We've got a customer who runs big warehouses and assembly plants and wants a self-driving stand-on tow tractor, battery-electric. It takes trains of trailers round fixed tours alone, but anyone can step on and drive it. Their floors can't have wires or markers. It has to pull 4.5 t of trailers at 6 km/h on the level and get them up 2.5% ramps about 20 m long, indoors on dry concrete. Their aisles and lifts set the size: at most 1.7 m long, 1.05 m wide, under 2 m tall, 1,700 kg with the battery, and turning within a 1.2 m radius. The step up shouldn't be over 250 mm. Plan on 200 a year.

It must fit what they own. Batteries are 24 V lead-acid blocks, 787 x 324 mm and 765 tall, about 620 kg, rolled out sideways onto stands with rollers 165 mm above the floor. The charging stations press on two contacts, 413 and 513 mm above the floor, with a signal contact midway, at 140 A. Trailers have DIN 74054 eyes, 40 mm bore, 100 across, 30 thick, 250 mm above the floor. The tractor should couple and uncouple by itself, and must never drop a train when the power fails. It has to meet ISO 3691-4 for driverless trucks.

People will be rough with it. Someone who stumbles puts 500 N on one end of the steering control, and the nose gets 5 kN knocks. The customer's own fitters do the repairs with hand tools and a hoist, and want a tractor back within the shift. We build it in our steel fabrication and machine shop: we can't take on big press or mould tools for this, and there are two fitters to a tractor.

---

**What the train asks of one wheel**

With 2% rolling resistance, a 6.0 t train needs 6,000 × 9.81 × 0.02 = 1.18 kN on the level. On the ramp it needs 4.5% of its weight, 2.65 kN. On a 254 mm tyre that is 150 and 336 N·m. I allow 390 N·m on the ramp, for starting off and worn trailer wheels, and load the hitch with 2.7 kN. The drive's peak of 680 N·m can pull 680 / 0.127 = 5.4 kN, so the hitch is sized for that.

**Where the big things go**

| Choice | Taken | Turned down, and why |
|---|---|---|
| Drive | one driven and steered wheel in front, two plain wheels behind | driven rear axle: even a 250 mm step leaves only 165 mm between the frame's underside and the deck's, and the motor's flange is 212 across |
| Battery | across the tractor, between drive and driver | lengthwise adds 787 − 330 = 457 mm; 1,524 becomes 1,981 |
| Eyes | stereo cameras on a mast behind the driver | on the hood, tiller and driver hide what is behind |
| Hitch pin | lifted by an actuator, shut by a spring | driven both ways, it would press a misplaced eye with 750 N |

The front wheel steers 90° each way, so the tractor turns about the middle of its rear axle. The bumper's tip, 1,060 mm ahead of it, sets the turning radius.

**Grip without tipping**

One wheel in the middle leaves the nose free to roll in turns, so a sprung caster stands on each side. Each bears 500 N, plus 20 N/mm over 30 mm, 1,100 N at most. Without ballast, that leaves an estimated 5.7 kN on the drive wheel. On the ramp the hitch's pull takes off 2.7 × 250 / 748 = 0.9 kN. At a friction of 0.6 the remaining 4.8 kN holds 2.9 kN, against 2.65 needed. The 390 N·m that I allow would ask 3.07 kN, so the wheel might spin before it gets there. Starting off there needs more weight on the drive wheel: 3.07 / 0.6 + 3.07 × 250 / 748 − 5.7 = 0.44 kN, or 45 kg. So a steel block of 30 kg hangs under the drive ledge on each side of the wheel, 46 mm ahead of the steering axis; the two add 0.59 × 794 / 748 = 0.62 kN. The 0.18 kN to spare is the tightest margin in the design, and thin on an estimated 5.7, so the wheel load is to be weighed and the grip tested.

**The axes**

| Axis | Needs | Has |
|---|---|---|
| Traction | 150 N·m level, 390 on the ramp | 240 rated, 680 peak |
| Steering at a standstill, with ballast and friction at its highest | 0.7 × (5.7 + 2 × 1.1 + 0.6) kN × 36 mm = 214 N·m | 270 rated, 500 peak |
| Hitch pin, pulled as hard as by a train parked on the ramp | 2 × 0.15 × 1.1 kN + 17 N = 350 N | 750 N |

- **Traction.** A 3.8 kW motor stands upright on a 22.3:1 gearbox. 3,200 rpm gives 144 rpm at the wheel, 1.9 m/s. The spring-applied brake of 14 N·m holds 14 × 22.3 = 312 N·m; the parked train asks 187.
- **Steering.** A 40:1 reducer and an 18:90 gear pair turn the drive unit on a four-point bearing. At peak the teeth carry 500 / 0.135 = 3.7 kN.
- **Rear wheels.** With a driver, at most 16.2 − 5.4 = 10.8 kN rests on the two, 5.4 kN each, and each is rated for 900 kg.

**A hitch that couples alone**

Lips open the 60 mm jaw to 96, and a V funnel centres the eye. The 28 mm pin bends under 5.4 kN × 64 / 4 = 86 N·m between its bushes, or 40 MPa. Spring and weight shut it with about 55 N. The rod lifts it through a slot as long as the stroke, so a power cut leaves a shut pin shut and a hand can still raise it. An optical switch sees the eye and an inductive one sees the pin fully down.

**Steering by hand**

The tiller has no mechanical link to the wheel; a two-channel sensor reads it. Its column tilts 9° and is locked by a serrated clamp. 500 N down on one grip turns the column with 500 × 0.21 = 105 N·m, 1.6 kN at the clamp. The stem sees 500 × 0.39 = 195 N·m at its 35 mm journal with a 25 mm bore, or 63 MPa. Pushed level instead, the grip turns the stem against a stop pin with up to 500 × 0.39 = 195 N·m, or 4.5 kN at 43 mm. That pin sits above the journal and keeps this torque off it, so 63 MPa stays the journal's highest; S355 yields at 355. The stop pin's seat, 12 mm deep in the stem, is still to be worked out.

**A nose that takes knocks and still sees**

The safety scanner looks through a slot that runs round the bumper. Shelves behind the 10 mm plate bear on the frame after 4 mm and cut the free span to 240 mm. 5 kN then gives 300 N·m: about 103 MPa in the band above the slot and 180 MPa in the guard below it. S235 yields at 235, but the bending before the shelves bear comes on top and has yet to be calculated; if it is too much, the 4 mm gap must shrink.

**Materials and processes at 200 a year**

| Pieces | Material and process | What it asks of the shape |
|---|---|---|
| Frame, hitch plates | S235, 6 to 20 mm, plasma or laser cut, welded | flat plates, few bends |
| Bumper, hood | S235, 3 to 10 mm, laser cut and folded | flat facets, straight bends |
| Ballast | S235, 120 mm square bar, sawn and tapped | one plain block for both sides |
| Steering ring and pinion, hitch pin | 42CrMo4, turned, gears hobbed, hardened, ground | grinding stock |
| Tiller stem | S355, turned | one bore for the cables |
| Camera housing, console tub | ABS, thermoformed | draft, even wall |
| Pods over the grip shaft | ABS, injection moulded in small bought-in tools | 2° draft, no slides |
| Battery gate pads | acetal, laser cut | flat outline |

Motors, gearbox, slewing bearing, casters, rear wheels, sensors, controllers and connectors are bought.

**Power, signals and stops**

The motor's leads run as one 26 mm bundle in a free loop between two clamps, so that they follow the steering from lock to lock. The cables to hitch and mast pass under battery and platform through 40 mm grommets; those for the mast end in a plug there. A two-channel safety controller reads scanners, stop buttons, platform mat and battery gates. A stop cuts traction and sets the brake at once, but keeps the steering alive for 10 s, to hold the train on its path while it slows.

**Assembly and repair**

1. Weld and coat the frame; fit ballast, rear wheels, casters and battery rollers.
2. Lower the drive unit in as one piece, on six M12 bolts.
3. Fit electrics, hitch and the wired mast.
4. Fit tiller, charging contacts, scanner, bumper and hood.
5. Roll in the battery and drop in the gates.

Without its encoder, the traction motor must rise 64 mm to clear its adapter. There are 66 under the tiller's foot, but the tolerances of frame and bracket can eat those 2 mm: they are to be added up, and the stem's foot shortened and its sensor raised if need be; the way out past the tiller's cables and bracket is to be tested.

**Check against the brief**

| Target | Verdict |
|---|---|
| 4.5 t at 6 km/h, level | met: 6 km/h alone, 6.9 with a driver, 150 of 240 N·m rated |
| 2.5% ramp, 20 m | torque met: 390 of 680 N·m peak; grip not shown: 3.18 kN against 3.07 for starting off, on an estimated wheel load; if the weighed load is short, the ballast must grow; grip and motor heating to be tested |
| 1.7 × 1.05 × 2 m | met: 1,524 × 932 over the screw heads × 1,797 mm |
| 1,700 kg | met: 1,524 kg, 60 of it ballast |
| Turning radius 1.2 m | met: 1.06 m |
| Step 250 mm | met: 218 mm |
| No wires or markers | cameras and lidar need none; finding the way to be tested |
| Two fitters, no big tools | no big press or mould tool needed; hours per tractor not known yet |
| Battery, stands, charging contacts, eyes | met: 330 mm bay, rollers at 165, bars at 413 and 513 with the nose cover left off, jaw centred at 250; 140 A has 50 mm² leads and a 175 A fuse, heating to be tested; open: do the stations reach the bars, 72 mm behind the bumper's tip? |
| Self-coupling; shut without power | a shut pin stays shut: met; if power fails during lifting, at a standstill, the self-locking actuator holds the pin up and the train is loose: open until the buyer allows that at level stops, or the actuator gets a release; coupling to be tested |
| 500 N on the steering control | the stem's sum holds, 63 of 355 MPa; stop pins, clamp, bracket and welded grip guard to be tested |
| 5 kN on the nose | not shown until the bending before the shelves bear is added; to be tested |
| ISO 3691-4 | not shown: performance levels to be worked out, stability and stopping to be tested |
| Repair within the shift | to be tested |

Weak spots that stay open:

- Ramps run the motor above its rating, so they are short-time duty; the buyer must tell how often a tour climbs one.
- The trailers have no brakes. A brake of 30 N·m would pull with 5.3 kN, against a grip of 0.6 × 6.3 = 3.8 kN, and a locked wheel hardly steers. The one of 14 N·m pulls with 2.5 kN and leaves grip to steer with, but it lengthens the stop: 6 t take 4.4 m and 4.6 s from 1.9 m/s on the level. Down a ramp they would take 11 m, so the controller holds the tractor to 0.8 m/s from 5 m before the ramp until the last trailer is off it, which gives 1.9 m and 4.9 s. With only the trailers still on the ramp, braking from 6 km/h would take 6.1 m. The steering stays live for the full 10 s, since the motor encoder reads standstill on a sliding wheel too. Alone, the tractor is held to 6 km/h: with 0.5 s allowed until the brake bites it stops in 0.8 + 3.4 = 4.2 m, within the front scanner's field of 5 m. Brake, delay and fields are to be tested with a full train, and the buyer has yet to agree to 0.8 m/s on ramps.
- The pin doesn't lift under more than about 2.4 kN of pull; the tractor must ease back first. A train on the ramp pulls only 1.1 kN, so the pin could lift and let it roll away: the safety controller feeds the hitch only at stops mapped as level for the whole train. That block is to be tested.

design.py (build123d, millimetres) builds the pieces and their assembly, and ends with product, the parts list, where each made piece names the folder of its shop programs. Its other words: bodies: what moves as one, the first standing still; joins: how the copies of a body hold; joints: a tree, each at 0 in the pose drawn; after: joints that move first; loose: taken away before the rest moves; stops: copies that meet at the end of a range; couples: gears, screws, belts and cables; followers: pushed along until they touch; rolls: how it runs on the floor; springs: their two ends; cables: drawn only; order: each copy with the way it comes from, and how far; show: about six seconds of the product at work; along: threaded on before the wire is fixed; carries: the load of its use; yearly: how many are made in a year; spec: the ratings, loads, sizes and flows of such a product; drives: what moves each axis; tools: tool points with their payload; unit: two parts of one bought reducer or screw. Part 1 of 6:

FILE: design.py
"""Self-driving stand-on tow tractor. The nose points to -y, the bumper's tip is at y = 0, +x is the tractor's left."""

import math

from build123d import *


SIDES = (-1, 1)
UP, DOWN, FORE, AFT, LEFT, RIGHT = (0, 0, 1), (0, 0, -1), (0, -1, 0), (0, 1, 0), (1, 0, 0), (-1, 0, 0)
CUT = Mode.SUBTRACT
PITCH = {3: 0.5, 4: 0.7, 5: 0.8, 6: 1, 8: 1.25, 10: 1.5, 12: 1.75, 16: 2}
CLEAR = {3: 3.4, 4: 4.5, 5: 5.5, 6: 6.6, 8: 9, 10: 11, 12: 13.5, 16: 17.5}
FIT = 0.05  # play of a pilot or journal, taken off the shaft
GRIP_FIT = 0.02  # a bearing seat is this much under size (N7)
SEAM = 0.05  # between sheets that are welded
THROUGH = 1800


# ---------------------------------------------------------------- sketch and feature helpers

def sin(angle):
    return math.sin(math.radians(angle))


def cos(angle):
    return math.cos(math.radians(angle))


def tan(angle):
    return math.tan(math.radians(angle))


def tight(d):
    """The reamed hole in which a dowel of that size is a press fit."""
    return round(d - 0.03, 2)


def polar(r, angle):
    return r * cos(angle), r * sin(angle)


def ring_of(d, count, start=0):
    return [polar(d / 2, start + 360 * k / count) for k in range(count)]


def four(x, y, cx=0, cy=0):
    return [(cx + a * x, cy + b * y) for a in SIDES for b in SIDES]


def both(half):
    """The corners of the +x half, followed by their mirror images."""
    return [*half, *[(-c[0], *c[1:]) for c in reversed(half) if c[0]]]


def across(half):
    """A line from -x to +x, from the corners of its +x half, given from the middle outward."""
    return [*[(-c[0], *c[1:]) for c in reversed(half) if c[0]], *half]


def aim(point, way):
    return Location(Plane(point, z_dir=way))


def trace(corners):
    """A closed wire through corners (x, y); a third number rounds the corner, or chamfers it if negative."""
    points, turns, edges = [Vector(*c[:2]) for c in corners], [], []
    for k, (p, corner) in enumerate(zip(points, corners)):
        r = corner[2] if len(corner) > 2 else 0
        a, b = (points[k - 1] - p).normalized(), (points[(k + 1) % len(points)] - p).normalized()
        half = a.get_angle(b) / 2
        reach = r / tan(half) if r > 0 else -r
        turns.append((p + a * reach, p + (a + b).normalized() * (r / sin(half) - r) if r > 0 else None, p + b * reach))
    for (start, middle, end), following in zip(turns, turns[1:] + turns[:1]):
        if middle is not None:
            edges.append(Edge.make_three_point_arc(start, middle, end))
        elif start != end:
            edges.append(Edge.make_line(start, end))
        if end != following[0]:
            edges.append(Edge.make_line(end, following[0]))
    return Wire(edges)


def turn_at(corners, k):
    """+1 where the line turns left at corner k, -1 where it turns right."""
    a, b, c = (Vector(*corners[(k + i) % len(corners)][:2]) for i in (-1, 0, 1))
    return math.copysign(1, (b - a).cross(c - b).Z)


def beside(corners, d, closed=False):
    """The corners of the line that runs d to the left of the given one; radii follow."""
    points, out = [Vector(*c[:2]) for c in corners], []
    for k, p in enumerate(points):
        legs = [(points[k - 1], p)] * (closed or k > 0) + [(p, points[(k + 1) % len(points)])] * (closed or k < len(points) - 1)
        a, b = (Vector(0, 0, 1).cross(legs[i][1] - legs[i][0]).normalized() for i in (0, -1))
        q = p + (a + b) * (d / (1 + a.dot(b)))
        out.append((q.X, q.Y, *[r - d * turn_at(corners, k) for r in corners[k][2:]]))
    return out


def bent(corners, t, r):
    """A sheet's right-hand face with the radius of each bend; r, or a corner's third number, is the inside radius."""
    return [corners[0], *[(*c[:2], (c[2] if len(c) > 2 else r) + t * (turn_at(corners, k) > 0)) for k, c in enumerate(corners[1:-1], 1)], corners[-1]]


class Outline(BaseSketchObject):
    """A face inside the given corners."""

    def __init__(self, corners, mode=Mode.ADD):
        super().__init__(Face(trace(corners)), mode=mode)


class Bent(BaseSketchObject):
    """The section of a bent sheet, whose thickness t lies to the left of the given corners."""

    def __init__(self, corners, t, r, mode=Mode.ADD):
        face = bent(corners, t, r)
        super().__init__(Face(trace(face + beside(face, t)[::-1])), mode=mode)


def facet(p, q):
    """The upright plane through p and q: x runs from p toward q, y is the height."""
    along = Vector(q[0] - p[0], q[1] - p[1]).normalized()
    return Plane((p[0], p[1], 0), along, along.cross(Vector(UP)))


def span(p, q):
    return math.dist(p[:2], q[:2])


def trim(plane, corners, depth):
    """Cuts an outline square through the sheet that lies in the plane."""
    extrude(plane * Face(trace(corners)), depth, both=True, mode=CUT)


def holes(d, spots, on=Plane.XY, depth=THROUGH):
    with Locations(on), Locations(*spots):
        Hole(d / 2, depth)


def sunk(m, spots, on):
    """Clearance holes, countersunk for ISO 10642 heads."""
    with Locations(on), Locations(*spots):
        CounterSinkHole(CLEAR[m] / 2, 1.12 * m, counter_sink_angle=90)


def blind(d, spots, on, depth, tap=False):
    """Holes that end in the drill's point; a tapped one is drilled three pitches deeper than its thread."""
    core, deep = (round(d - PITCH[d] + 0.01, 1), depth + 3 * PITCH[d]) if tap else (d, depth)
    steps = [(d / 2, -depth), (core / 2, -depth)] * tap
    tool = Solid.revolve(Plane.XZ * Face(trace([(0, 0), (d / 2, 0), *steps, (core / 2, -deep), (0, -deep - 0.3 * core)])), 360, Axis.Z)
    with Locations(on), Locations(*spots):
        add(tool, mode=CUT)


def turned(profile, on=Plane.XY, mode=Mode.ADD):
    """Revolves corners (radius, height) about the plane's normal."""
    add(on.location * Solid.revolve(Plane.XZ * Face(trace(profile)), 360, Axis.Z), mode=mode)


def post(d, z0, z1, at=(0, 0), on=Plane.XY, mode=Mode.ADD):
    with Locations(on), Locations((*at, (z0 + z1) / 2)):
        Cylinder(d / 2, z1 - z0, mode=mode)


def slab(w, d, z0, z1, at=(0, 0), r=0, on=Plane.XY, mode=Mode.ADD):
    corners = [(at[0] + a * w / 2, at[1] + b * d / 2, r) for a, b in ((-1, -1), (1, -1), (1, 1), (-1, 1))]
    extrude(on.offset(z0) * Face(trace(corners)), z1 - z0, on.z_dir, mode=mode)


def hexagon(flats, z0, z1, mode=Mode.ADD):
    extrude(Plane.XY.offset(z0) * Face(trace(ring_of(flats / cos(30), 6))), z1 - z0, UP, mode=mode)


def tube(bore, d, length, edge=0.5):
    """The profile of a plain ring with broken edges."""
    return [(bore / 2, 0, -edge), (d / 2, 0, -edge), (d / 2, length, -edge), (bore / 2, length, -edge)]


def lathed(profile):
    with BuildPart() as piece:
        with BuildSketch(Plane.XZ):
            Outline(profile)
        revolve()
    return piece.part


# ---------------------------------------------------------------- standard parts

CAP_HEAD = {3: 5.5, 4: 7, 5: 8.5, 6: 10, 8: 13, 10: 16, 12: 18}
BUTTON_HEAD = {3: 5.7, 4: 7.6, 5: 9.5, 6: 10.5, 8: 14, 16: 28}
KEY = {3: 2.5, 4: 3, 5: 4, 6: 5, 8: 6, 10: 8, 12: 10, 16: 14}
CLINCH_HOLE = {4: 5.4, 5: 6.4, 6: 8.7}
FLATS = {4: 7, 5: 8, 6: 10, 8: 13, 10: 16, 12: 18, 16: 24, 20: 30, 22: 27}


def shank(m, length):
    return [(0, -length), (m / 2, -length, -min(0.12 * m, 0.6))]


def cap_screw(m, length):
    with BuildPart() as screw:
        turned([*shank(m, length), (m / 2, 0), (CAP_HEAD[m] / 2, 0), (CAP_HEAD[m] / 2, m, -0.08 * m), (0, m)])
        hexagon(KEY[m], 0.45 * m, m, CUT)
    return screw.part


def button_screw(m, length):
    r, high = BUTTON_HEAD[m] / 2, 0.55 * m
    with BuildPart() as screw:
        turned([*shank(m, length), (m / 2, 0), (r, 0), (r, 0.15 * high), (0.85 * r, 0.7 * high, 0.4 * m), (0.45 * r, high), (0, high)])
        hexagon(0.6 * m, 0.4 * high, high, CUT)
    return screw.part


def sunk_screw(m, length):
    with BuildPart() as screw:
        turned([*shank(m, length), (m / 2, -0.62 * m), (1.12 * m, 0), (0, 0)])
        hexagon(0.62 * m, -0.45 * m, 0, CUT)
    return screw.part


def chamfered_hexagon(flats, high):
    with BuildPart() as blank:
        hexagon(flats, 0, high)
        turned([(0, 0), (0.6 * flats, 0, -0.098 * flats), (0.6 * flats, high, -0.098 * flats), (0, high)], mode=Mode.INTERSECT)
    return blank.part


def hex_bolt(m, length):
    with BuildPart() as bolt:
        add(chamfered_hexagon(FLATS[m], 0.63 * m))
        turned([*shank(m, length), (m / 2, 0), (0, 0)])
    return bolt.part


def set_screw(m, length):
    with BuildPart() as screw:
        turned([*shank(m, length), (m / 2, 0), (0, 0)])
        hexagon(m / 2, -m / 2, 0, CUT)
    return screw.part


def tapping_screw(d, length):
    with BuildPart() as screw:
        turned([(0, -length), (0.1 * d, -length), (d / 2, 0.8 * d - length), (d / 2, 0), (0.95 * d, 0), (0.95 * d, 0.48 * d), (0.62 * d, 0.83 * d), (0, 0.83 * d)])
        for size in ((d, d / 4), (d / 4, d)):
            slab(*size, 0.4 * d, d, mode=CUT)
    return screw.part


def nut(m, high, collar=0):
    with BuildPart() as piece:
        add(chamfered_hexagon(FLATS[m], high))
        if collar:
            post(0.9 * FLATS[m], high, high + collar)
        holes(m, [(0, 0)])
    return piece.part


def clinch_nut(m, d, high=2):
    return lathed([(m / 2, -0.9), (CLINCH_HOLE[m] / 2, -0.9), (CLINCH_HOLE[m] / 2, 0), (d / 2, 0), (d / 2, high), (m / 2, high)])


def washer(bore, d, t):
    return lathed(tube(bore, d, t, 0))


def e_clip(groove, d, t):
    with BuildPart() as clip:
        add(washer(groove, d, t))
        slab(d, 0.82 * groove, 0, t, (d / 2, 0), mode=CUT)
    return clip.part


def dowel(d, length):
    return lathed([(0, 0), (d / 2, 0, -d / 10), (d / 2, length, -d / 10), (0, length)])


def bearing(bore, d, wide):
    return lathed(tube(bore, d, wide, 0.3))


def bearing_rings(bore, d, wide):
    parting = bore + 0.32 * (d - bore)
    return washer(bore, parting, wide), lathed(tube(parting + 0.1, d, wide, 0.3))


def hex_spacer(m, length, stud=0):
    """Tapped at both ends, or with a stud below."""
    with BuildPart() as spacer:
        hexagon(FLATS[m], 0, length)
        post(m, length - 2.5 * m, length, mode=CUT)
        post(m, *((-stud, 0) if stud else (0, 2.5 * m)), mode=Mode.ADD if stud else CUT)
    return spacer.part


def cable_bush(d, deep):
    """Its shank is 2.5% over the hole."""
    return lathed([(d / 2 - 2.5, -deep), (1.025 * d / 2, -deep, -0.8), (1.025 * d / 2, 0), (d / 2 + 3, 0), (d / 2 + 3, 2.5, 1), (d / 2 - 2.5, 2.5, 1)])


CLIP_BORE, HARNESS_BORE = 13, 18
CLIP_EYE, HARNESS_EYE = [(bore / 2 + 9.5, 0, bore / 2 + 1.5) for bore in (CLIP_BORE, HARNESS_BORE)]


def make_cable_clip(bore=CLIP_BORE, eye=CLIP_EYE):
    with BuildPart() as clip:
        slab(eye[0] + 7, 14, 0, 2, ((eye[0] - 7) / 2, 0), 2)
        post(bore + 3, -7, 7, eye[::2], Plane.XZ)
        holes(bore, [eye[::2]], Plane.XZ)
        holes(CLEAR[5], [(0, 0)])
    return clip.part


def gear_outline(module, teeth, backlash):
    """Involute teeth of 20 degrees; the first lies on +x."""
    pitch = module * teeth / 2
    base, tip, root = pitch * cos(20), pitch + module, pitch - 1.25 * module
    involute = lambda r: math.degrees(tan(a := math.degrees(math.acos(min(base / r, 1))))) - a
    half = lambda r: 90 / teeth - math.degrees(backlash / 2 / pitch) + involute(pitch) - involute(r)
    low = max(base, root + 0.45 * module)
    radii = [low + (tip - low) * (k / 4) ** 1.5 for k in range(5)]
    foot, neck = half(low) + math.degrees(0.22 * module / root), (root + 0.25 * module, half(low) + math.degrees(0.075 * module / root))
    edges = []
    for k in range(teeth):
        at, step = 360 * k / teeth, 360 / teeth
        rising, falling = ([polar(r, at + s * half(r)) for r in radii[::-s]] for s in SIDES)
        edges += [Edge.make_spline([polar(root, at - foot), polar(neck[0], at - neck[1]), rising[0]]), Edge.make_spline(rising), Edge.make_line(rising[-1], falling[0]), Edge.make_spline(falling),
                  Edge.make_spline([falling[-1], polar(neck[0], at + neck[1]), polar(root, at + foot)]), Edge.make_line(polar(root, at + foot), polar(root, at + step - foot))]
    return Face(Wire(edges))


# ---------------------------------------------------------------- frame

HALF_WIDTH = 457
BAND_T, PACKER_T = 10, 5  # the bumper slides on with 5 of room a side, which packers fill at its bolts
GUARD_T = BAND_T + PACKER_T
PLATE, SIDE_T, WALL = 20, 15, 12  # the frame's plate thicknesses
FRAME_X = HALF_WIDTH - GUARD_T
INNER_X = FRAME_X - SIDE_T
FRAME_Z, SILL_Z, DECK_Z, LEDGE_Z = 52, 160, 205, 365
SIDE_FRONT_Y, SIDE_REAR_Y = 300, 1165
BAY_FRONT_Y, BAY_REAR_Y = 498, 828
BULKHEAD_Y = BAY_FRONT_Y - WALL
PLATFORM_Y = BAY_REAR_Y + WALL
BULKHEAD_TOP = [(INNER_X, 928, 35), (265, 943)]
ROOF_X, ROOF_Z = BULKHEAD_TOP[1]
SKIRT_Y = 132
SKIRT_PLAN = across([(150, SKIRT_Y, 500), (FRAME_X, 200, 96), (FRAME_X, SIDE_FRONT_Y)])
TAIL_Y, TAIL_T = 1320, 15
TAIL_PLAN = across([(325, TAIL_Y - TAIL_T), (INNER_X, SIDE_REAR_Y)])  # inner face
TAIL_DUCT = (170, 110)
STEER_Y = 312
AXLE_Y, AXLE_Z, AXLE_D = 1060, 76, 25
WHEEL_X, WHEEL_W, WHEEL_GAP = 373, 76, 16
CHEEK_X = WHEEL_X - WHEEL_W / 2 - WHEEL_GAP
KEEPER_REACH = 40
BUMPER_BOLTS = [(428, 147), (428, 260)]
GUARD_BOLTS = [(870, 158), (1090, 158)]
CARRIER_BOLTS = [(245, y) for y in (-110, 0, 110)]
HOOD_PIN = (405, 400)
BALLAST_AT, BALLAST, BALLAST_BOLTS = (305, 266), (120, 265), [(0, -35), (0, 35)]  # 30 kg a side under the drive ledge, clear of the caster's swing; the bolts stand outside the drive carrier
DUCT, DUCT_D, LEDGE_DUCT = (240, 96), 40, (310, 440)  # the harness's way under battery and platform
CASTER_X, CASTER_Y, CASTER_Z, CASTER_TUBE, CASTER_HOLES = 348, 408, 154, 64, four(42, 42)
RELIEF_W, RELIEF_DEEP = 36, 12  # a notch in the caster shelf, where its weld stops and the lower bumper screw and its tap run out
ROLLER_XS, ROLLER_D, ROLLER_Z = [160 * k for k in range(-2, 3)], 50, 140
RAIL_T, RAIL_INSET = 8, 16
BAY_Y = (BAY_FRONT_Y + BAY_REAR_Y) / 2
RAIL_GAP = BAY_REAR_Y - BAY_FRONT_Y - 2 * (RAIL_INSET + RAIL_T)
GATE_T, GATE_Z, GATE_PLAY = 8, 100, 1.5
GATE_X = INNER_X - GATE_T  # the side plate backs the gate along its whole length
GATE_SWITCH_Y, GATE_SWITCH_GAP, BAY_CLIP = -55, 2.5, (0, -71)  # from the bay's middle
POST_X, POST_Y, POST_W, POST_D = 307, 1250, 50, 80
FOOT_BOLTS = [(238, 1180), (POST_X, 1180), (238, 1228), (238, 1276)]
TRIM_X, TRIM_YS = 402, (890, 1100)
MAT_LEAD = (200, 1100)
STRAP_AT, STRAP_T = (-380, 75), 3
HITCH_BOLTS = four(75, 30, 0, 120)
NOSE_BOLTS = four(80, 17, 0, 313)
SCANNER_SEAT_Z, SCANNER_FOOT = 202, (84, 64)
SCANNER_FEET = four(*SCANNER_FOOT, 0, SCANNER_SEAT_Z)
TILLER_BOLTS = four(60, 30, 0, 875)
TILLER_WASHER = (10.5, 20, 2)  # with it the bolts end inside the bulkhead, and the battery bay keeps its 330
POWER_PANEL, POWER_BOLTS = (-272, 640), four(142, 230, 16)
TRUNK_AT, TRUNK_EARS = (10, 728), [(-82, 0), (82, 0)]
CONTROL_TRAY, CONTROL_BOLTS = (272, 650), four(125, 210)
ROOF_SCREWS = [(x, BAY_FRONT_Y - WALL / 2) for x in (-140, 0, 140)]


def moved(spots, by):
    return [(x + by[0], y + by[1]) for x, y in spots]


def make_side_plate():
    top = LEDGE_Z - PLATE
    with BuildPart() as plate:
        with BuildSketch(Plane.YZ):
            Outline([(SIDE_FRONT_Y, FRAME_Z), (SIDE_REAR_Y, FRAME_Z), (SIDE_REAR_Y, DECK_Z), (BAY_REAR_Y, DECK_Z), (BAY_REAR_Y, SILL_Z, 4),
                     (BAY_FRONT_Y, SILL_Z, 4), (BAY_FRONT_Y, top), (SIDE_FRONT_Y, top)])
        extrude(amount=SIDE_T)
        holes(16, BUMPER_BOLTS + GUARD_BOLTS, Plane.YZ)
        holes(AXLE_D, [(AXLE_Y, AXLE_Z)], Plane.YZ)
    return plate.part


def make_nose_skirt():
    with BuildPart() as skirt:
        with BuildSketch(Plane.XY.offset(FRAME_Z)):
            Bent(SKIRT_PLAN, WALL, 0)
        extrude(amount=LEDGE_Z - PLATE - FRAME_Z)
        holes(10, NOSE_BOLTS, Plane.XZ)
        holes(8, SCANNER_FEET, Plane.XZ)
    return skirt.part


def bulkhead_plate():
    with BuildPart() as bulkhead:
        with BuildSketch(Plane.XZ):
            Outline(both([(INNER_X, FRAME_Z), *BULKHEAD_TOP]))
        extrude(amount=WALL)
        holes(DUCT_D, [DUCT], Plane.XZ)
    return bulkhead.part


def make_rear_bulkhead():
    with BuildPart() as bulkhead:
        add(bulkhead_plate())
        holes(6, [STRAP_AT], Plane.XZ)
    return bulkhead.part


def make_static_strap():  # it trails on the floor; drawn just clear of it
    with BuildPart() as strap:
        with BuildSketch(Plane.YZ):
            Bent([(0, STRAP_AT[1] + 14), (0, 1), (105, 1)], STRAP_T, 42)
        extrude(amount=12.5, both=True)
        holes(CLEAR[6], [(0, STRAP_AT[1])], Plane.XZ)
    return strap.part


def make_front_bulkhead():
    with BuildPart() as bulkhead:
        add(bulkhead_plate())
        holes(10, TILLER_BOLTS, Plane.XZ)
        holes(8, moved(POWER_BOLTS, POWER_PANEL), Plane.XZ)
        holes(6, moved(CONTROL_BOLTS, CONTROL_TRAY) + moved(TRUNK_EARS, TRUNK_AT), Plane.XZ)
        blind(6, [(x, y - BAY_FRONT_Y) for x, y in ROOF_SCREWS], Plane.XY.offset(ROOF_Z), 12, tap=True)
    return bulkhead.part


def make_drive_ledge():
    inner_x = 212
    nose, corner, _ = beside(bent(SKIRT_PLAN, WALL, 0), 5)[-3:]
    inner_y = nose[1] + (corner[1] - nose[1]) * (inner_x - nose[0]) / (corner[0] - nose[0])
    with BuildPart() as ledge:
        with BuildSketch():
            Outline([(inner_x, inner_y), corner, (corner[0], BULKHEAD_Y), (inner_x, BULKHEAD_Y)])
        extrude(amount=PLATE / 2, both=True)
        holes(12, moved(CARRIER_BOLTS, (0, STEER_Y)))
        holes(CLEAR[12], moved(BALLAST_BOLTS, BALLAST_AT))
        holes(tight(10), [HOOD_PIN])
        holes(DUCT_D, [LEDGE_DUCT])
    return ledge.part


def make_ballast_block():
    wide, high = BALLAST
    with BuildPart() as block:
        slab(wide, wide, -high, 0, r=3)
        blind(12, BALLAST_BOLTS, Plane.XY, 22, tap=True)
    return block.part


def make_caster_shelf():
    with BuildPart() as shelf:
        with BuildSketch():
            Outline([(-64, -64, 12), (INNER_X - CASTER_X, -64), (INNER_X - CASTER_X, BULKHEAD_Y - CASTER_Y), (-64, BULKHEAD_Y - CASTER_Y)])
            with Locations((INNER_X - CASTER_X, BUMPER_BOLTS[0][0] - CASTER_Y)):
                RectangleRounded(2 * RELIEF_DEEP, RELIEF_W, 6, mode=CUT)
        extrude(amount=WALL / 2, both=True)
        holes(10, CASTER_HOLES)
        holes(CASTER_TUBE + 2, [(0, 0)])
    return shelf.part


def make_belly_plate():
    with BuildPart() as plate:
        with BuildSketch():
            Rectangle(2 * INNER_X, BAY_REAR_Y - BAY_FRONT_Y)
        extrude(amount=PLATE)
        holes(30, [(x, 0) for x in (-80, 80)])  # drains
        blind(5, [*spots_on(GATE_BRACKETS, SWITCH_FEET), BAY_CLIP], Plane.XY.offset(PLATE), 11, tap=True)
    return plate.part


def make_roller_rail():
    foot, notch = FRAME_Z + PLATE, GATE_X - GATE_PLAY
    with BuildPart() as rail:
        with BuildSketch(Plane.XZ):
            Outline(both([(INNER_X, foot), (INNER_X, SILL_Z)]))
            with Locations(*[(x, ROLLER_Z + 15.2) for x in ROLLER_XS]):
                SlotCenterToCenter(30, 15.4, rotation=90, mode=CUT)
            for s in SIDES:
                Outline([(s * x, z) for x, z in ((INNER_X, GATE_Z), (INNER_X, SILL_Z), (notch - 4, SILL_Z), (notch, SILL_Z - 10), (notch, GATE_Z))][::s], CUT)
            with Locations((DUCT[0], foot)):
                SlotCenterToCenter(2 * (DUCT[1] - foot), DUCT_D, rotation=90, mode=CUT)
        extrude(amount=RAIL_T / 2, both=True)
    return rail.part


def make_wheel_cheek():
    top = DECK_Z - PLATE
    with BuildPart() as cheek:
        with BuildSketch(Plane.YZ):
            Outline([(PLATFORM_Y, FRAME_Z), (AXLE_Y + 85, FRAME_Z, 30), (AXLE_Y + 85, top), (PLATFORM_Y, top)])
        extrude(amount=WALL / 2, both=True)
        holes(AXLE_D, [(AXLE_Y, AXLE_Z)], Plane.YZ)
        holes(8, [(AXLE_Y, AXLE_Z + KEEPER_REACH)], Plane.YZ)
    return cheek.part


def make_tail_plate():
    with BuildPart() as tail:
        with BuildSketch(Plane.XY.offset(FRAME_Z)):
            Bent(TAIL_PLAN, TAIL_T, 26)
        extrude(amount=DECK_Z - PLATE - FRAME_Z)
        holes(CLEAR[16], HITCH_BOLTS, Plane.XZ.offset(-TAIL_Y), PLATE)
        holes(DUCT_D, [TAIL_DUCT], Plane.XZ.offset(-TAIL_Y), PLATE)
    return tail.part


HANGER_Y = 990


def make_harness_hanger():
    with BuildPart() as hanger:
        with BuildSketch(Plane.XZ):
            Outline(both([(32, -32, 20), (32, DECK_Z - PLATE - DUCT[1])]))
        extrude(amount=WALL)
        holes(DUCT_D, [(0, 0)], Plane.XZ)
    return hanger.part


def make_platform_deck():
    with BuildPart() as deck:
        with BuildSketch():
            Outline(both([(INNER_X, PLATFORM_Y), (INNER_X, SIDE_REAR_Y + 1), (INNER_X + 9, SIDE_REAR_Y + 11), (332, TAIL_Y - 5, 40)]))
        extrude(amount=PLATE)
        holes(12, both(FOOT_BOLTS))
        holes(6, both([(TRIM_X, y) for y in TRIM_YS]))
        holes(14, [MAT_LEAD])
    return deck.part


# ---------------------------------------------------------------- bumper, guards and platform

BAND_Z0, BAND_Z1, BAND_CORNER_Y = 50, 368, 114
BAND_PLAN = across([(0, 0), (HALF_WIDTH, BAND_CORNER_Y), (HALF_WIDTH, BAY_FRONT_Y - 1)])
SLOT_TIP, SLOT_CORNER, SLOT_END_Y = (128, 155), (106, 178), 268
SCANNER_Z = sum(SLOT_TIP) / 2
TOE_Z, NOTCH_Z, LAMP_Z = 28, 76, 205
GUARD_Z1 = 213
SHELF_T, WEB_Z = 6, 290  # the upper shelves stiffen the band and bear on the skirt under a knock
MAT_T, MAT_RIM, TRIM_T, TRIM_W, MAT_REAR_Y = 13, 5, 8, 56, 1150


def bumper_plate(keep):
    """Band and bottom guard follow one plan; they are welded together at the ends of the scanner's slot."""
    tip, corner, end = BAND_PLAN[2:]
    front, side, land, deep = span(tip, corner), span(corner, end), 20, 15
    with BuildPart() as band:
        with BuildSketch(Plane.XY.offset(TOE_Z)):
            Bent(BAND_PLAN, BAND_T, 12)
        extrude(amount=BAND_Z1 - TOE_Z)
        for s in SIDES:
            face, flank = facet(tip, (s * corner[0], corner[1])), facet((s * corner[0], corner[1]), (s * end[0], end[1]))
            trim(face, [(0, SLOT_TIP[0]), (8, SLOT_TIP[0]), (front - land, SLOT_CORNER[0]), (front, SLOT_CORNER[0]),
                        (front, SLOT_CORNER[1]), (front - land, SLOT_CORNER[1]), (8, SLOT_TIP[1]), (0, SLOT_TIP[1])], deep)
            trim(flank, [(0, SLOT_CORNER[0]), (SLOT_END_Y - corner[1], SLOT_CORNER[0], 24), (SLOT_END_Y - corner[1], SLOT_CORNER[1], 24), (0, SLOT_CORNER[1])], deep)
            trim(face, [(92, TOE_Z), (105, NOTCH_Z, 5), (362, NOTCH_Z, 5), (367, BAND_Z0), (front, BAND_Z0), (front, 0), (92, 0)], deep)
            trim(flank, [(0, 0), (side, 0), (side, BAND_Z0), (0, BAND_Z0)], deep)
            trim(face, [(0, LAMP_Z - 19), (10, LAMP_Z - 19), (21, LAMP_Z), (10, LAMP_Z + 19), (0, LAMP_Z + 19)], deep)
        holes(CLEAR[16], BUMPER_BOLTS, Plane.YZ)
        slab(3 * HALF_WIDTH, 2 * (SLOT_END_Y - 26), 0, SCANNER_Z, mode=keep)
    return band.part


def make_bumper_band():
    return bumper_plate(CUT)


def make_bottom_guard():
    return bumper_plate(Mode.INTERSECT)


def make_bumper_shelf():
    inner_x, end_y, gap = 120, 226, 4
    tip, corner, _ = beside(BAND_PLAN, BAND_T + SEAM)[2:]
    with BuildPart() as shelf:
        with BuildSketch():
            Outline([(inner_x, tip[1] + (corner[1] - tip[1]) * inner_x / corner[0]), (*corner, -26), (corner[0], end_y), (inner_x, end_y)])
            Outline(beside(bent(SKIRT_PLAN, WALL, 0), -gap), CUT)
        extrude(amount=SHELF_T / 2, both=True)
    return shelf.part


def make_bumper_packer():
    """Picked on each frame from 2, 3, 4, 5, 6 and 8 thick, and slid in from the battery bay."""
    (y, low), (_, high) = BUMPER_BOLTS
    front, rear = y - 30, BAND_PLAN[-1][1] - 5
    with BuildPart() as packer:
        with BuildSketch(Plane.YZ):
            Outline([(front, low - 25, 8), (rear, low - 25, 8), (rear, high + 25, 8), (front, high + 25, 8)])
        extrude(amount=PACKER_T / 2, both=True)
        holes(CLEAR[16], BUMPER_BOLTS, Plane.YZ)
    return packer.part


def make_rear_guard():
    with BuildPart() as guard:
        with BuildSketch(Plane.YZ):
            Outline([(BAY_REAR_Y + 1, BAND_Z0, 3), (SIDE_REAR_Y, BAND_Z0, 3), (SIDE_REAR_Y, GUARD_Z1, 3), (BAY_REAR_Y + 1, GUARD_Z1, 3)])
        extrude(amount=GUARD_T / 2, both=True)
        holes(CLEAR[16], GUARD_BOLTS, Plane.YZ)
        holes(30, [(AXLE_Y, AXLE_Z)], Plane.YZ)
    return guard.part


def make_safety_mat():
    inner, front = TRIM_X - TRIM_W / 2 - 1, PLATFORM_Y + 10
    with BuildPart() as mat:
        with BuildSketch():
            Outline(both([(TRIM_X + TRIM_W / 2 - 10, front), (TRIM_X + TRIM_W / 2 - 10, MAT_REAR_Y)]))
        extrude(amount=MAT_RIM)
        with BuildSketch():
            Outline(both([(inner, front), (inner, MAT_REAR_Y), (205, MAT_REAR_Y), (205, POST_Y + 45, 10)]))
        extrude(amount=MAT_T - 2)
        for k in range(-6, 7):
            slab(30, MAT_REAR_Y - front - 20, MAT_T - 2, MAT_T, (54 * k, (MAT_REAR_Y + front) / 2))
        holes(CLEAR[6], both([(TRIM_X, y) for y in TRIM_YS]))
    return mat.part


def make_edge_trim():
    with BuildPart() as bar:
        with BuildSketch():
            RectangleRounded(TRIM_W, 304, 4)
        extrude(amount=TRIM_T)
        sunk(6, [(0, y - sum(TRIM_YS) / 2) for y in TRIM_YS], Plane.XY.offset(TRIM_T))
    return bar.part


# ---------------------------------------------------------------- rear wheels and casters

B6205, B6004 = (25, 52, 15), (20, 42, 12)
SEAT_6205, SEAT_6004 = (B6205[1] - GRIP_FIT) / 2, (B6004[1] - GRIP_FIT) / 2
HUB_D = 127  # under 12.5 of polyurethane
REAR_HUB = [(22, B6205[2]), (SEAT_6205, B6205[2]), (SEAT_6205, 0, -0.8), (HUB_D / 2, 0, -1), (HUB_D / 2, WHEEL_W, -1), (SEAT_6205, WHEEL_W, -0.8),
            (SEAT_6205, WHEEL_W - B6205[2]), (22, WHEEL_W - B6205[2])]
REAR_TREAD = [(HUB_D / 2, 1), (AXLE_Z - 0.7, 1, 4), (AXLE_Z, WHEEL_W / 2), (AXLE_Z - 0.7, WHEEL_W - 1, 4), (HUB_D / 2, WHEEL_W - 1)]
AXLE_LENGTH = FRAME_X - CHEEK_X + WALL
REAR_AXLE = [(0, 0), ((AXLE_D - 0.03) / 2, 0, -1), ((AXLE_D - 0.03) / 2, AXLE_LENGTH, -1), (0, AXLE_LENGTH)]
BEARING_SPACER = tube(25.5, 32, WHEEL_W - 2 * B6205[2])
END_PLAY = 0.4  # on each side of a rear wheel, for the welded cheeks
DISTANCE_RING = tube(25.5, 32, WHEEL_GAP - END_PLAY)
KEEPER_T = 6
CASTER_D, CASTER_W, CASTER_TRAIL = 90, 50, 25
# A caster stands on its rebound stop beside a new, unloaded tyre, and bears 500 to 1100 N over its travel: the drive wheel keeps 5.7 kN or more
CASTER_TRAVEL, CASTER_FLANGE, PLUNGER_D, PLUNGER_TOP = 30, 6, 52, 71
SWIVEL_TOP = -CASTER_FLANGE - CASTER_TRAVEL
SWIVEL_Z = SWIVEL_TOP - 12
SPRING_Z, SPRING_LENGTH = SWIVEL_TOP + 12, 135  # wire 6, 42 across, 14 coils, 160 long when free


def make_rear_hub():
    return lathed(REAR_HUB)


def make_rear_tread():
    return lathed(REAR_TREAD)


def make_rear_axle():
    with BuildPart() as axle:
        add(lathed(REAR_AXLE))
        blind(10, [(0, 0)], Plane(z_dir=DOWN, origin=(0, 0, 0)), 18, tap=True)
    return axle.part


def make_bearing_spacer():
    return lathed(BEARING_SPACER)


def make_distance_ring():
    return lathed(DISTANCE_RING)


def make_axle_keeper():
    with BuildPart() as keeper:
        with BuildSketch():
            SlotCenterPoint((0, KEEPER_REACH / 2), (0, 0), 36)
        extrude(amount=KEEPER_T)
        holes(CLEAR[10], [(0, 0)])
        holes(CLEAR[8], [(0, KEEPER_REACH)])
    return keeper.part


def make_caster_plate():
    roof = SPRING_Z + SPRING_LENGTH
    with BuildPart() as plate:
        slab(108, 108, -CASTER_FLANGE, 0, r=10)
        turned([(0, 0), (CASTER_TUBE / 2, 0), (CASTER_TUBE / 2, roof + 6, -2), (0, roof + 6)])
        post(PLUNGER_D + 0.1, -CASTER_FLANGE, roof, mode=CUT)
        post(PLUNGER_D + 4.2, PLUNGER_TOP - 6, roof, mode=CUT)
        holes(CLEAR[10], CASTER_HOLES)
    return plate.part


def make_caster_plunger():
    r = PLUNGER_D / 2
    return lathed([(0, SWIVEL_TOP), (12, SWIVEL_TOP), (12, SWIVEL_Z), (31, SWIVEL_Z), (31, SWIVEL_TOP), (r, SWIVEL_TOP), (r, PLUNGER_TOP - 6), (r + 2, PLUNGER_TOP - 6), (r + 2, PLUNGER_TOP),
                   (21.5, PLUNGER_TOP), (21.5, SPRING_Z), (0, SPRING_Z)])


def make_caster_spring():
    return washer(30, 42, SPRING_LENGTH)


def make_caster_fork():
    axle = (CASTER_TRAIL, CASTER_D / 2 - CASTER_Z)
    with BuildPart() as fork:
        with BuildSketch(Plane.YZ):
            Outline([(-30, SWIVEL_Z - 0.1), (32, SWIVEL_Z - 0.1), (axle[0] + 16, axle[1] - 16, 14), (axle[0] - 14, axle[1] - 16, 14)])
        extrude(amount=CASTER_W / 2 + 6, both=True)
        slab(CASTER_W + 2, 200, -CASTER_Z, SWIVEL_Z - 10, mode=CUT)
        post(23.9, SWIVEL_Z - 1, SWIVEL_TOP - 0.1)
        post(12, -CASTER_W / 2 - 8, CASTER_W / 2 + 8, axle, Plane.YZ)
    return fork.part


def make_caster_wheel():
    half = CASTER_W / 2
    return lathed([(6.05, -half), (16, -half), (19, 5 - half), (32, 5 - half), (35, -half), (CASTER_D / 2, -half, 5), (CASTER_D / 2, half, 5),
                   (35, half), (32, half - 5), (19, half - 5), (16, half), (6.05, half)])


# ---------------------------------------------------------------- battery bay

ROLLER_LENGTH = RAIL_GAP - 6
ROLLER = [(20, B6004[2]), (SEAT_6004, B6004[2]), (SEAT_6004, 0, -0.5), (ROLLER_D / 2, 0, -1), (ROLLER_D / 2, ROLLER_LENGTH, -1),
          (SEAT_6004, ROLLER_LENGTH, -0.5), (SEAT_6004, ROLLER_LENGTH - B6004[2]), (20, ROLLER_LENGTH - B6004[2])]
ROLLER_AXLE_END = [(0, RAIL_GAP / 2 + RAIL_T + 2), (7.5, RAIL_GAP / 2 + RAIL_T + 2, -0.8), (7.5, RAIL_GAP / 2 - 0.5), (B6004[0] / 2 + 0.005, RAIL_GAP / 2 - 0.5, -0.5),
                   (B6004[0] / 2 + 0.005, ROLLER_LENGTH / 2 - B6004[2]), (12.5, ROLLER_LENGTH / 2 - B6004[2], -0.5)]
ROLLER_AXLE = [(c[0], -c[1], *c[2:]) for c in ROLLER_AXLE_END] + ROLLER_AXLE_END[::-1]
BATTERY, BATTERY_Z = (787, 324, 765), ROLLER_Z + ROLLER_D / 2  # fits the 787 x 330 x 813 bay
CELL, CELL_XS, CELL_YS = (127, 155, 700), [129 * (k - 2.5) for k in range(6)], (-78, 78)
LINKS = [((a + b) / 2, y, 0) for y in CELL_YS for a, b in zip(CELL_XS, CELL_XS[1:])]
LEAD_SLOT = (-290, -10)
GATE_W, GATE_TOP, GATE_SCREWS, GATE_FOOT = 200, 260, [(-67, 192), (67, 192)], 84  # its foot stands before the gate switch only when the gate is right down
PAD_T, SHIM_T, PAD_OUTLINE = 20, 2, (85, 16)  # shims of 0 to 5 are picked on each frame, so that the pads leave the battery 3.5 a side
BATTERY_EDGE = 28


def make_battery_roller():
    return lathed(ROLLER)


def make_roller_axle():
    return lathed(ROLLER_AXLE)


def make_battery_gate():
    wide = RAIL_GAP / 2 + RAIL_T + 10
    with BuildPart() as gate:
        with BuildSketch(Plane.YZ):
            Outline(both([(GATE_W / 2 - 20, GATE_FOOT, 5), (GATE_W / 2, GATE_Z, 5), (wide, GATE_Z, 5), (wide, SILL_Z, 5), (GATE_W / 2 + 22, SILL_Z, 10), (GATE_W / 2 + 22, GATE_TOP - 28, 6), (GATE_W / 2, GATE_TOP - 28, 4), (GATE_W / 2, GATE_TOP, 15)]))
            with Locations((0, GATE_TOP - 32)):
                RectangleRounded(56, 32, 12, mode=CUT)
        extrude(amount=GATE_T / 2, both=True)
        holes(6, GATE_SCREWS, Plane.YZ)
    return gate.part


def make_gate_pad():
    """Its tongue strikes the sill if the gate is offered the wrong way round."""
    foot, (half, high) = GATE_Z + 4 - GATE_SCREWS[0][1], PAD_OUTLINE
    with BuildPart() as pad:
        with BuildSketch():
            Outline(both([(14, foot, 6), (14, -high, 8), (half, -high, 6), (half, high, 6)]))
        extrude(amount=PAD_T)
        sunk(6, [(y, 0) for y, _ in GATE_SCREWS], Plane.XY.offset(PAD_T))
    return pad.part


def make_pad_shim():
    with BuildPart() as shim:
        with BuildSketch():
            RectangleRounded(2 * PAD_OUTLINE[0], 2 * PAD_OUTLINE[1], 6)
        extrude(amount=SHIM_T)
        holes(CLEAR[6], [(y, 0) for y, _ in GATE_SCREWS])
    return shim.part


def make_battery_tray():
    half, top = BATTERY[0] / 2, BATTERY[2] - 3
    with BuildPart() as tray:
        with BuildSketch(Plane.XZ):
            Outline(both([(half, 0), (half, top, BATTERY_EDGE)]))
        extrude(amount=BATTERY[1] / 2, both=True)
        with BuildSketch(Plane.XZ):
            Outline(both([(half - 5, 6), (half - 5, top - 5, BATTERY_EDGE - 5), (half - BATTERY_EDGE - 5, top - 5), (half - BATTERY_EDGE - 5, top)]))
        extrude(amount=BATTERY[1] / 2 - 5, both=True, mode=CUT)
    return tray.part


def make_battery_lid():
    with BuildPart() as lid:
        slab(BATTERY[0] - 2 * BATTERY_EDGE, BATTERY[1], 0, 3, r=8)
        slab(130, 190, 0, 3, LEAD_SLOT, 20, mode=CUT)
    return lid.part


def make_battery_cell():
    with BuildPart() as cell:
        slab(*CELL[:2], 0, CELL[2], r=3)
        for x in (-38, 38):
            post(18, CELL[2], CELL[2] + 10, (x, 0))
        post(34, CELL[2], CELL[2] + 22)
    return cell.part


def make_cell_link(length=53):
    with BuildPart() as link:
        with BuildSketch():
            SlotCenterToCenter(length, 30)
        extrude(amount=12)
    return link.part


def make_pole_boot():
    return lathed([(0, 0), (15, 0), (15, 32, 6), (0, 32)])


def make_end_link():
    return make_cell_link(CELL_YS[1] - CELL_YS[0])


# ---------------------------------------------------------------- drive unit, about the steering axis

DRIVE = Pos(0, STEER_Y, 0)
TYRE_D, TYRE_W, RIM_D, TYRE_BAND = 254, 102, 165.1, 6  # press-on tyre 10 x 4 x 6.5 inch
WHEEL_AXIS = Plane((0, 0, TYRE_D / 2), (0, 1, 0), LEFT)
WEB_X0, WEB_X1, WHEEL_PILOT, WHEEL_BOLTS = -36, -24, 60, ring_of(88, 5, 90)
DRIVE_HUB = [(WHEEL_PILOT / 2, WEB_X0, -1), (70, WEB_X0), (70, -TYRE_W / 2, -1), (RIM_D / 2 + 0.04, -TYRE_W / 2, -1.5), (RIM_D / 2 + 0.04, TYRE_W / 2),
             (RIM_D / 2 + 3, TYRE_W / 2), (RIM_D / 2 + 3, TYRE_W / 2 + 3, -0.5), (70, TYRE_W / 2 + 3, -1), (70, WEB_X1), (WHEEL_PILOT / 2, WEB_X1, -1)]
SPUR_RATIO, BEVEL_RATIO, LAY_X = 68 / 17, 39 / 7, 85
CASE_Z0, CASE_Z1, SPUR_Z0, SPUR_Z1, COVER_X = 259, 308, 267, 285, 126
AXLE_BEARING, AXLE_BEARING_XS = (40, 68, 19), (0, 45)  # taper rollers 32008
LAY_BEARING, LAY_BEARING_ZS = (20, 42, 15), (208, 248)  # taper rollers 32004
INPUT_BEARING, INPUT_BEARING_Z = (35, 62, 14), 322  # 6007
MODULE, RING_TEETH, PINION_TEETH, BACKLASH, FACE = 3, 90, 18, 0.2, 22
MESH_R = MODULE * (RING_TEETH + PINION_TEETH) / 2
RING_BORE, SLEW_BORE, SLEW_SPLIT, SLEW_D, SLEW_PILOT = 100, 110, 184, 256, 200
SLEW_Z = CASE_Z1 + FACE
SLEW_TOP, SLEW_SEAT_D, SLEW_SEAT = LEDGE_Z - 3, SLEW_D + 4, 2  # the seat is milled so deep into the carrier, flat within 0.1
SEAT_Z = LEDGE_Z + SLEW_SEAT
INNER_BOLTS, OUTER_BOLTS = ring_of(146, 8, 22.5), ring_of(230, 8, 22.5)
STEERING_RING = [(RING_BORE / 2, 0, -1), (MODULE * (RING_TEETH / 2 + 1), 0), (MODULE * (RING_TEETH / 2 + 1), FACE), ((SLEW_BORE - FIT) / 2, FACE),
                 ((SLEW_BORE - FIT) / 2, FACE + 4, -0.8), (RING_BORE / 2, FACE + 4, -0.8)]
CARRIER, CARRIER_T = (550, 300), 25
CARRIER_TOP = LEDGE_Z + CARRIER_T
MOTOR_TURN = 30  # its terminals face so far to the left of straight ahead, where their leads' loop has room
ADAPTER_FLOOR, ADAPTER_H, MOTOR_PILOT, MOTOR_FLANGE, MOTOR_BOLTS = 20, 60, 168, 212, ring_of(192, 4, 45 + MOTOR_TURN)
MOTOR_ADAPTER = [(40, -4, -0.8), ((SLEW_BORE - FIT) / 2, -4, -0.8), ((SLEW_BORE - FIT) / 2, 0), (90, 0, -1), (90, ADAPTER_H - 20), (MOTOR_FLANGE / 2, ADAPTER_H - 20, -1),
                 (MOTOR_FLANGE / 2, ADAPTER_H, -1), (MOTOR_PILOT / 2, ADAPTER_H, -1), (MOTOR_PILOT / 2, ADAPTER_FLOOR), (40, ADAPTER_FLOOR, -0.8)]
MOTOR_Z, MOTOR_D, MOTOR_H, BRAKE_H = SLEW_TOP + ADAPTER_H, 166, 205, 48
BRAKE_BOLTS, ENCODER_BOLTS, ENCODER_FLAT = ring_of(112, 3, 30), ring_of(66, 2), 5
TERMINAL_SIDE, MOTOR_POSTS, MOTOR_POST_Z = Rot(0, 0, MOTOR_TURN), [(x, -MOTOR_D / 2 - 18) for x in (-30, 0, 30)], 105
LEAD_CLAMP, LEAD_CLAMP_SCREWS, BUNDLE_D = (59, 30, 42), [(-20, 0), (20, 0)], 26  # DIN 3015-1, size 4
CLAMP_PAD = TERMINAL_SIDE * Plane((0, -MOTOR_D / 2 - 3, MOTOR_H - 20), LEFT, FORE).location
LUG_Z, LUG_TIP, LUG_D, STOP_D, STOP_R, STEER_RANGE = MOTOR_Z - 10, 150, 12, 16, 128, 90
STOP_POSTS = [polar(STOP_R, s * (STEER_RANGE + 9)) for s in SIDES]
STEER_AT, SENSE_ANGLE = (-MESH_R, 0), 220
SENSE_AT = polar(MESH_R, SENSE_ANGLE)
GEARHEAD_PILOT, GEARHEAD_BOLTS, GEARHEAD_RATIO, GEARHEAD_H, STEER_MOTOR_H = 60, four(36, 36), 40, 100, 150
SENSE_PILOT, SENSE_BOLTS = 36, ring_of(72, 3, SENSE_ANGLE)
PINION_BORE, PINION_KEY, PINION_W = 22, (6, 13.8), FACE + 2  # keyway to DIN 6885
PINION_TIP = MODULE * (PINION_TEETH / 2 + 1)
STEERING_PINION = [(PINION_BORE / 2, 0, -0.5), (PINION_TIP, 0), (PINION_TIP, PINION_W), (PINION_BORE / 2, PINION_W, -0.5)]
SENSE_Z, SENSE_W, SENSE_HUB, SENSE_FLAT = CASE_Z1 + 5, 14, 12, 4
SENSE_PINION = [(5, 0, -0.5), (PINION_TIP, 0), (PINION_TIP, SENSE_W), (13, SENSE_W), (13, SENSE_W + SENSE_HUB, -0.5), (5, SENSE_W + SENSE_HUB, -0.5)]
SWITCH_X, SWITCH_T, SWITCH_FEET = 162, 4, [(190, -12), (190, 12)]
SWITCH_GAP = 2  # of the centre switch and the hitch pin's switch
SWITCH_FACE, SWITCH_H, GATE_SWITCH_LENGTH = LUG_TIP + SWITCH_GAP, LUG_Z - CARRIER_TOP, 60
GATE_BRACKETS = [Pos(s * (GATE_X - GATE_SWITCH_GAP + SWITCH_FACE), GATE_SWITCH_Y) * Rot(0, 0, 90 + 90 * s) for s in SIDES]  # the same bracket, on the belly plate

def make_drive_tyre():
    return lathed([(RIM_D / 2 + TYRE_BAND, -TYRE_W / 2), (TYRE_D / 2 - 22, -TYRE_W / 2), (TYRE_D / 2, 4 - TYRE_W / 2, 8), (TYRE_D / 2, TYRE_W / 2 - 4, 8),
                   (TYRE_D / 2 - 22, TYRE_W / 2), (RIM_D / 2 + TYRE_BAND, TYRE_W / 2)])


def make_tyre_band():  # sold 0.4 under the rim, drawn as stretched onto it
    return lathed([(RIM_D / 2, -TYRE_W / 2, -1), (RIM_D / 2 + TYRE_BAND, -TYRE_W / 2), (RIM_D / 2 + TYRE_BAND, TYRE_W / 2), (RIM_D / 2, TYRE_W / 2, -1)])


def make_drive_hub():
    with BuildPart() as hub:
        add(lathed(DRIVE_HUB))
        holes(CLEAR[12], WHEEL_BOLTS)
    return hub.part


def make_gearbox_case():
    with BuildPart() as case:
        with BuildSketch(Plane.XY.offset(CASE_Z0)):
            Circle(102)
            with Locations((LAY_X, 0)):
                Circle(77)
        extrude(amount=CASE_Z1 - CASE_Z0)
        slab(COVER_X - 58, 110, TYRE_D / 2, CASE_Z0, ((COVER_X + 58) / 2, 0), 14)
        turned([(0, -8), (47, -8, -2), (52, 58), (84, 58, 6), (84, COVER_X), (0, COVER_X)], WHEEL_AXIS)
        turned([(0, CASE_Z1), ((RING_BORE - FIT) / 2, CASE_Z1), ((RING_BORE - FIT) / 2, CASE_Z1 + 10, -1), (38, CASE_Z1 + 10), (38, 346, -1), (0, 346)])
        post(16, 96, 110, (0, CASE_Z1 - 16), Plane.XZ)  # breather
        post(18, TYRE_D / 2 - 88, TYRE_D / 2 - 78, (96, 0))  # magnetic drain plug
        # oil room and bearing seats
        post(AXLE_BEARING[1], -8, AXLE_BEARING[2], on=WHEEL_AXIS, mode=CUT)
        post(AXLE_BEARING[1] - 6, 0, 60, on=WHEEL_AXIS, mode=CUT)
        post(AXLE_BEARING[1], AXLE_BEARING_XS[1], 70, on=WHEEL_AXIS, mode=CUT)
        post(152, 66, COVER_X, on=WHEEL_AXIS, mode=CUT)
        post(LAY_BEARING[1], TYRE_D / 2 + 50, SPUR_Z0, (LAY_X, 0), mode=CUT)
        post(142, SPUR_Z0 - 1, SPUR_Z1 + 1, (LAY_X, 0), mode=CUT)
        post(44, SPUR_Z0 - 1, INPUT_BEARING_Z, mode=CUT)
        post(INPUT_BEARING[1], INPUT_BEARING_Z, 346, mode=CUT)
        holes(10, INNER_BOLTS, Plane.XY.offset(CASE_Z1), 20)
    return case.part


def make_gearbox_cover():
    with BuildPart() as cover:
        turned([(0, -3), (75.95, -3), (75.95, 0), (84, 0), (84, 5), (50, 9), (0, 9)])
        for spot in ring_of(148, 8, 22.5):
            post(11, 4, 10, spot)
    return cover.part


def make_wheel_axle():
    """Flange, journals and crown wheel."""
    with BuildPart() as axle:
        turned([(0, WEB_X0), ((WHEEL_PILOT - FIT) / 2, WEB_X0, -1), ((WHEEL_PILOT - FIT) / 2, WEB_X1), (56, WEB_X1, -1), (56, -9, -1), (24, -9), (24, 0), (20, 0), (20, 64),
                (25, 64), (25, 104), (50, 104), (50, LAY_X + 9.5), (73, LAY_X + 13.5), (73, 114), (0, 114)])
        holes(12, WHEEL_BOLTS)
    return axle.part


def make_lay_shaft():
    """Bevel pinion, journals and spur wheel."""
    low = TYRE_D / 2
    return lathed([(0, low + 50), (9, low + 50), (13, low + 73), (13, LAY_BEARING_ZS[0]), (10, LAY_BEARING_ZS[0]), (10, SPUR_Z0), (67.7, SPUR_Z0), (67.7, SPUR_Z1), (0, SPUR_Z1)])


def make_input_pinion():
    with BuildPart() as pinion:
        turned([(0, SPUR_Z0), (16.7, SPUR_Z0), (16.7, SPUR_Z1 + 4), (20, SPUR_Z1 + 4), (20, INPUT_BEARING_Z), (17.5, INPUT_BEARING_Z), (17.5, 400, -1), (12, 400, -0.5), (12, 356), (0, 356)])
        slab(8, 8, 360, 400, (11.3, 0), mode=CUT)
    return pinion.part


def make_traction_stator():
    with BuildPart() as stator:
        turned([(20, -5), ((MOTOR_PILOT - FIT) / 2, -5, -1), ((MOTOR_PILOT - FIT) / 2, 0), (MOTOR_FLANGE / 2, 0), (MOTOR_FLANGE / 2, 12), (MOTOR_D / 2, 12), (MOTOR_D / 2, 40), (MOTOR_D / 2 - 3, 40),
                (MOTOR_D / 2 - 3, MOTOR_H - 40), (MOTOR_D / 2, MOTOR_H - 40), (MOTOR_D / 2, MOTOR_H, 5), (15.05, MOTOR_H), (15.05, MOTOR_H - 22), (46, MOTOR_H - 22), (46, 18), (15.05, 18), (15.05, 0), (20, 0)])
        slab(90, 40, MOTOR_POST_Z - 62, MOTOR_POST_Z - 16, (0, -MOTOR_D / 2 - 10), 6, Plane(TERMINAL_SIDE))
        for spot in MOTOR_POSTS:
            post(16, MOTOR_POST_Z - 16, MOTOR_POST_Z, spot, Plane(TERMINAL_SIDE))
        slab(*LEAD_CLAMP[:2], -14, 0, on=Plane(CLAMP_PAD))
        holes(6, LEAD_CLAMP_SCREWS, Plane(CLAMP_PAD), 10)
        holes(CLEAR[8], MOTOR_BOLTS, depth=14)
        holes(6, BRAKE_BOLTS, Plane.XY.offset(MOTOR_H), 16)
    return stator.part


def make_clamp_half():
    """A pair grips the motor's leads at each end of their loop; the lined bore flares at both mouths."""
    (long, wide, high), r = LEAD_CLAMP, BUNDLE_D / 2
    with BuildPart() as half:
        slab(long, wide, 0, high / 2, r=3)
        turned([(0, -wide / 2), (r + 3, -wide / 2), (r, 6 - wide / 2, 8), (r, wide / 2 - 6, 8), (r + 3, wide / 2), (0, wide / 2)], Plane((0, 0, high / 2), z_dir=AFT), CUT)
        holes(CLEAR[6], LEAD_CLAMP_SCREWS)
    return half.part


def make_traction_rotor():
    with BuildPart() as rotor:
        turned([(0, 358 - MOTOR_Z), (12, 358 - MOTOR_Z, -1), (12, 400 - MOTOR_Z), (15, 400 - MOTOR_Z), (15, 18.1), (45.5, 18.1), (45.5, MOTOR_H - 22.1), (15, MOTOR_H - 22.1), (15, MOTOR_H),
                (10, MOTOR_H), (10, MOTOR_H + 24), (6, MOTOR_H + 24), (6, MOTOR_H + BRAKE_H + 13, -0.5), (0, MOTOR_H + BRAKE_H + 13)])
        slab(7, 7.9, 362 - MOTOR_Z, 396 - MOTOR_Z, (11.5, 0))  # key 8 x 7
        slab(6, 5.95, MOTOR_H + 2, MOTOR_H + 20, (9.5, 0))  # key 6 x 6 for the brake
        slab(12, 2, MOTOR_H + BRAKE_H + 4, MOTOR_H + BRAKE_H + 13, (0, ENCODER_FLAT + 1), mode=CUT)  # for the encoder's set screw
    return rotor.part


def make_brake_body():
    with BuildPart() as body:
        turned([(50, 0), (64, 0), (64, BRAKE_H, 2), (17, BRAKE_H), (17, 14.2), (50, 14.2)])
        holes(CLEAR[6], BRAKE_BOLTS)
        holes(4, ENCODER_BOLTS, Plane.XY.offset(BRAKE_H), 10)
    return body.part


def make_brake_disc():
    with BuildPart() as disc:
        turned([(10, 0.2), (49, 0.2), (49, 14), (16, 14), (16, 22), (10, 22)])
        slab(12.8, 6, 0, 22, (6.4, 0), mode=CUT)
    return disc.part


ENCODER_SCREW = aim((0, 0, 8), AFT)


def make_motor_encoder():
    """It caps the motor's shaft; the hub's set screw is reached through its side."""
    with BuildPart() as encoder:
        slab(78, 20, 0, 3, r=6)
        post(54, 0, 17)
        post(30, 0, 14.5, mode=CUT)
        post(5, 0, 30, on=ENCODER_SCREW, mode=CUT)
        holes(CLEAR[4], ENCODER_BOLTS)
    return encoder.part


def make_encoder_hub():
    with BuildPart() as hub:
        turned([(6.01, 1, -0.4), (14.95, 1), (14.95, 14.4), (6.01, 14.4)])
        post(4, 0, 16, on=ENCODER_SCREW, mode=CUT)
    return hub.part
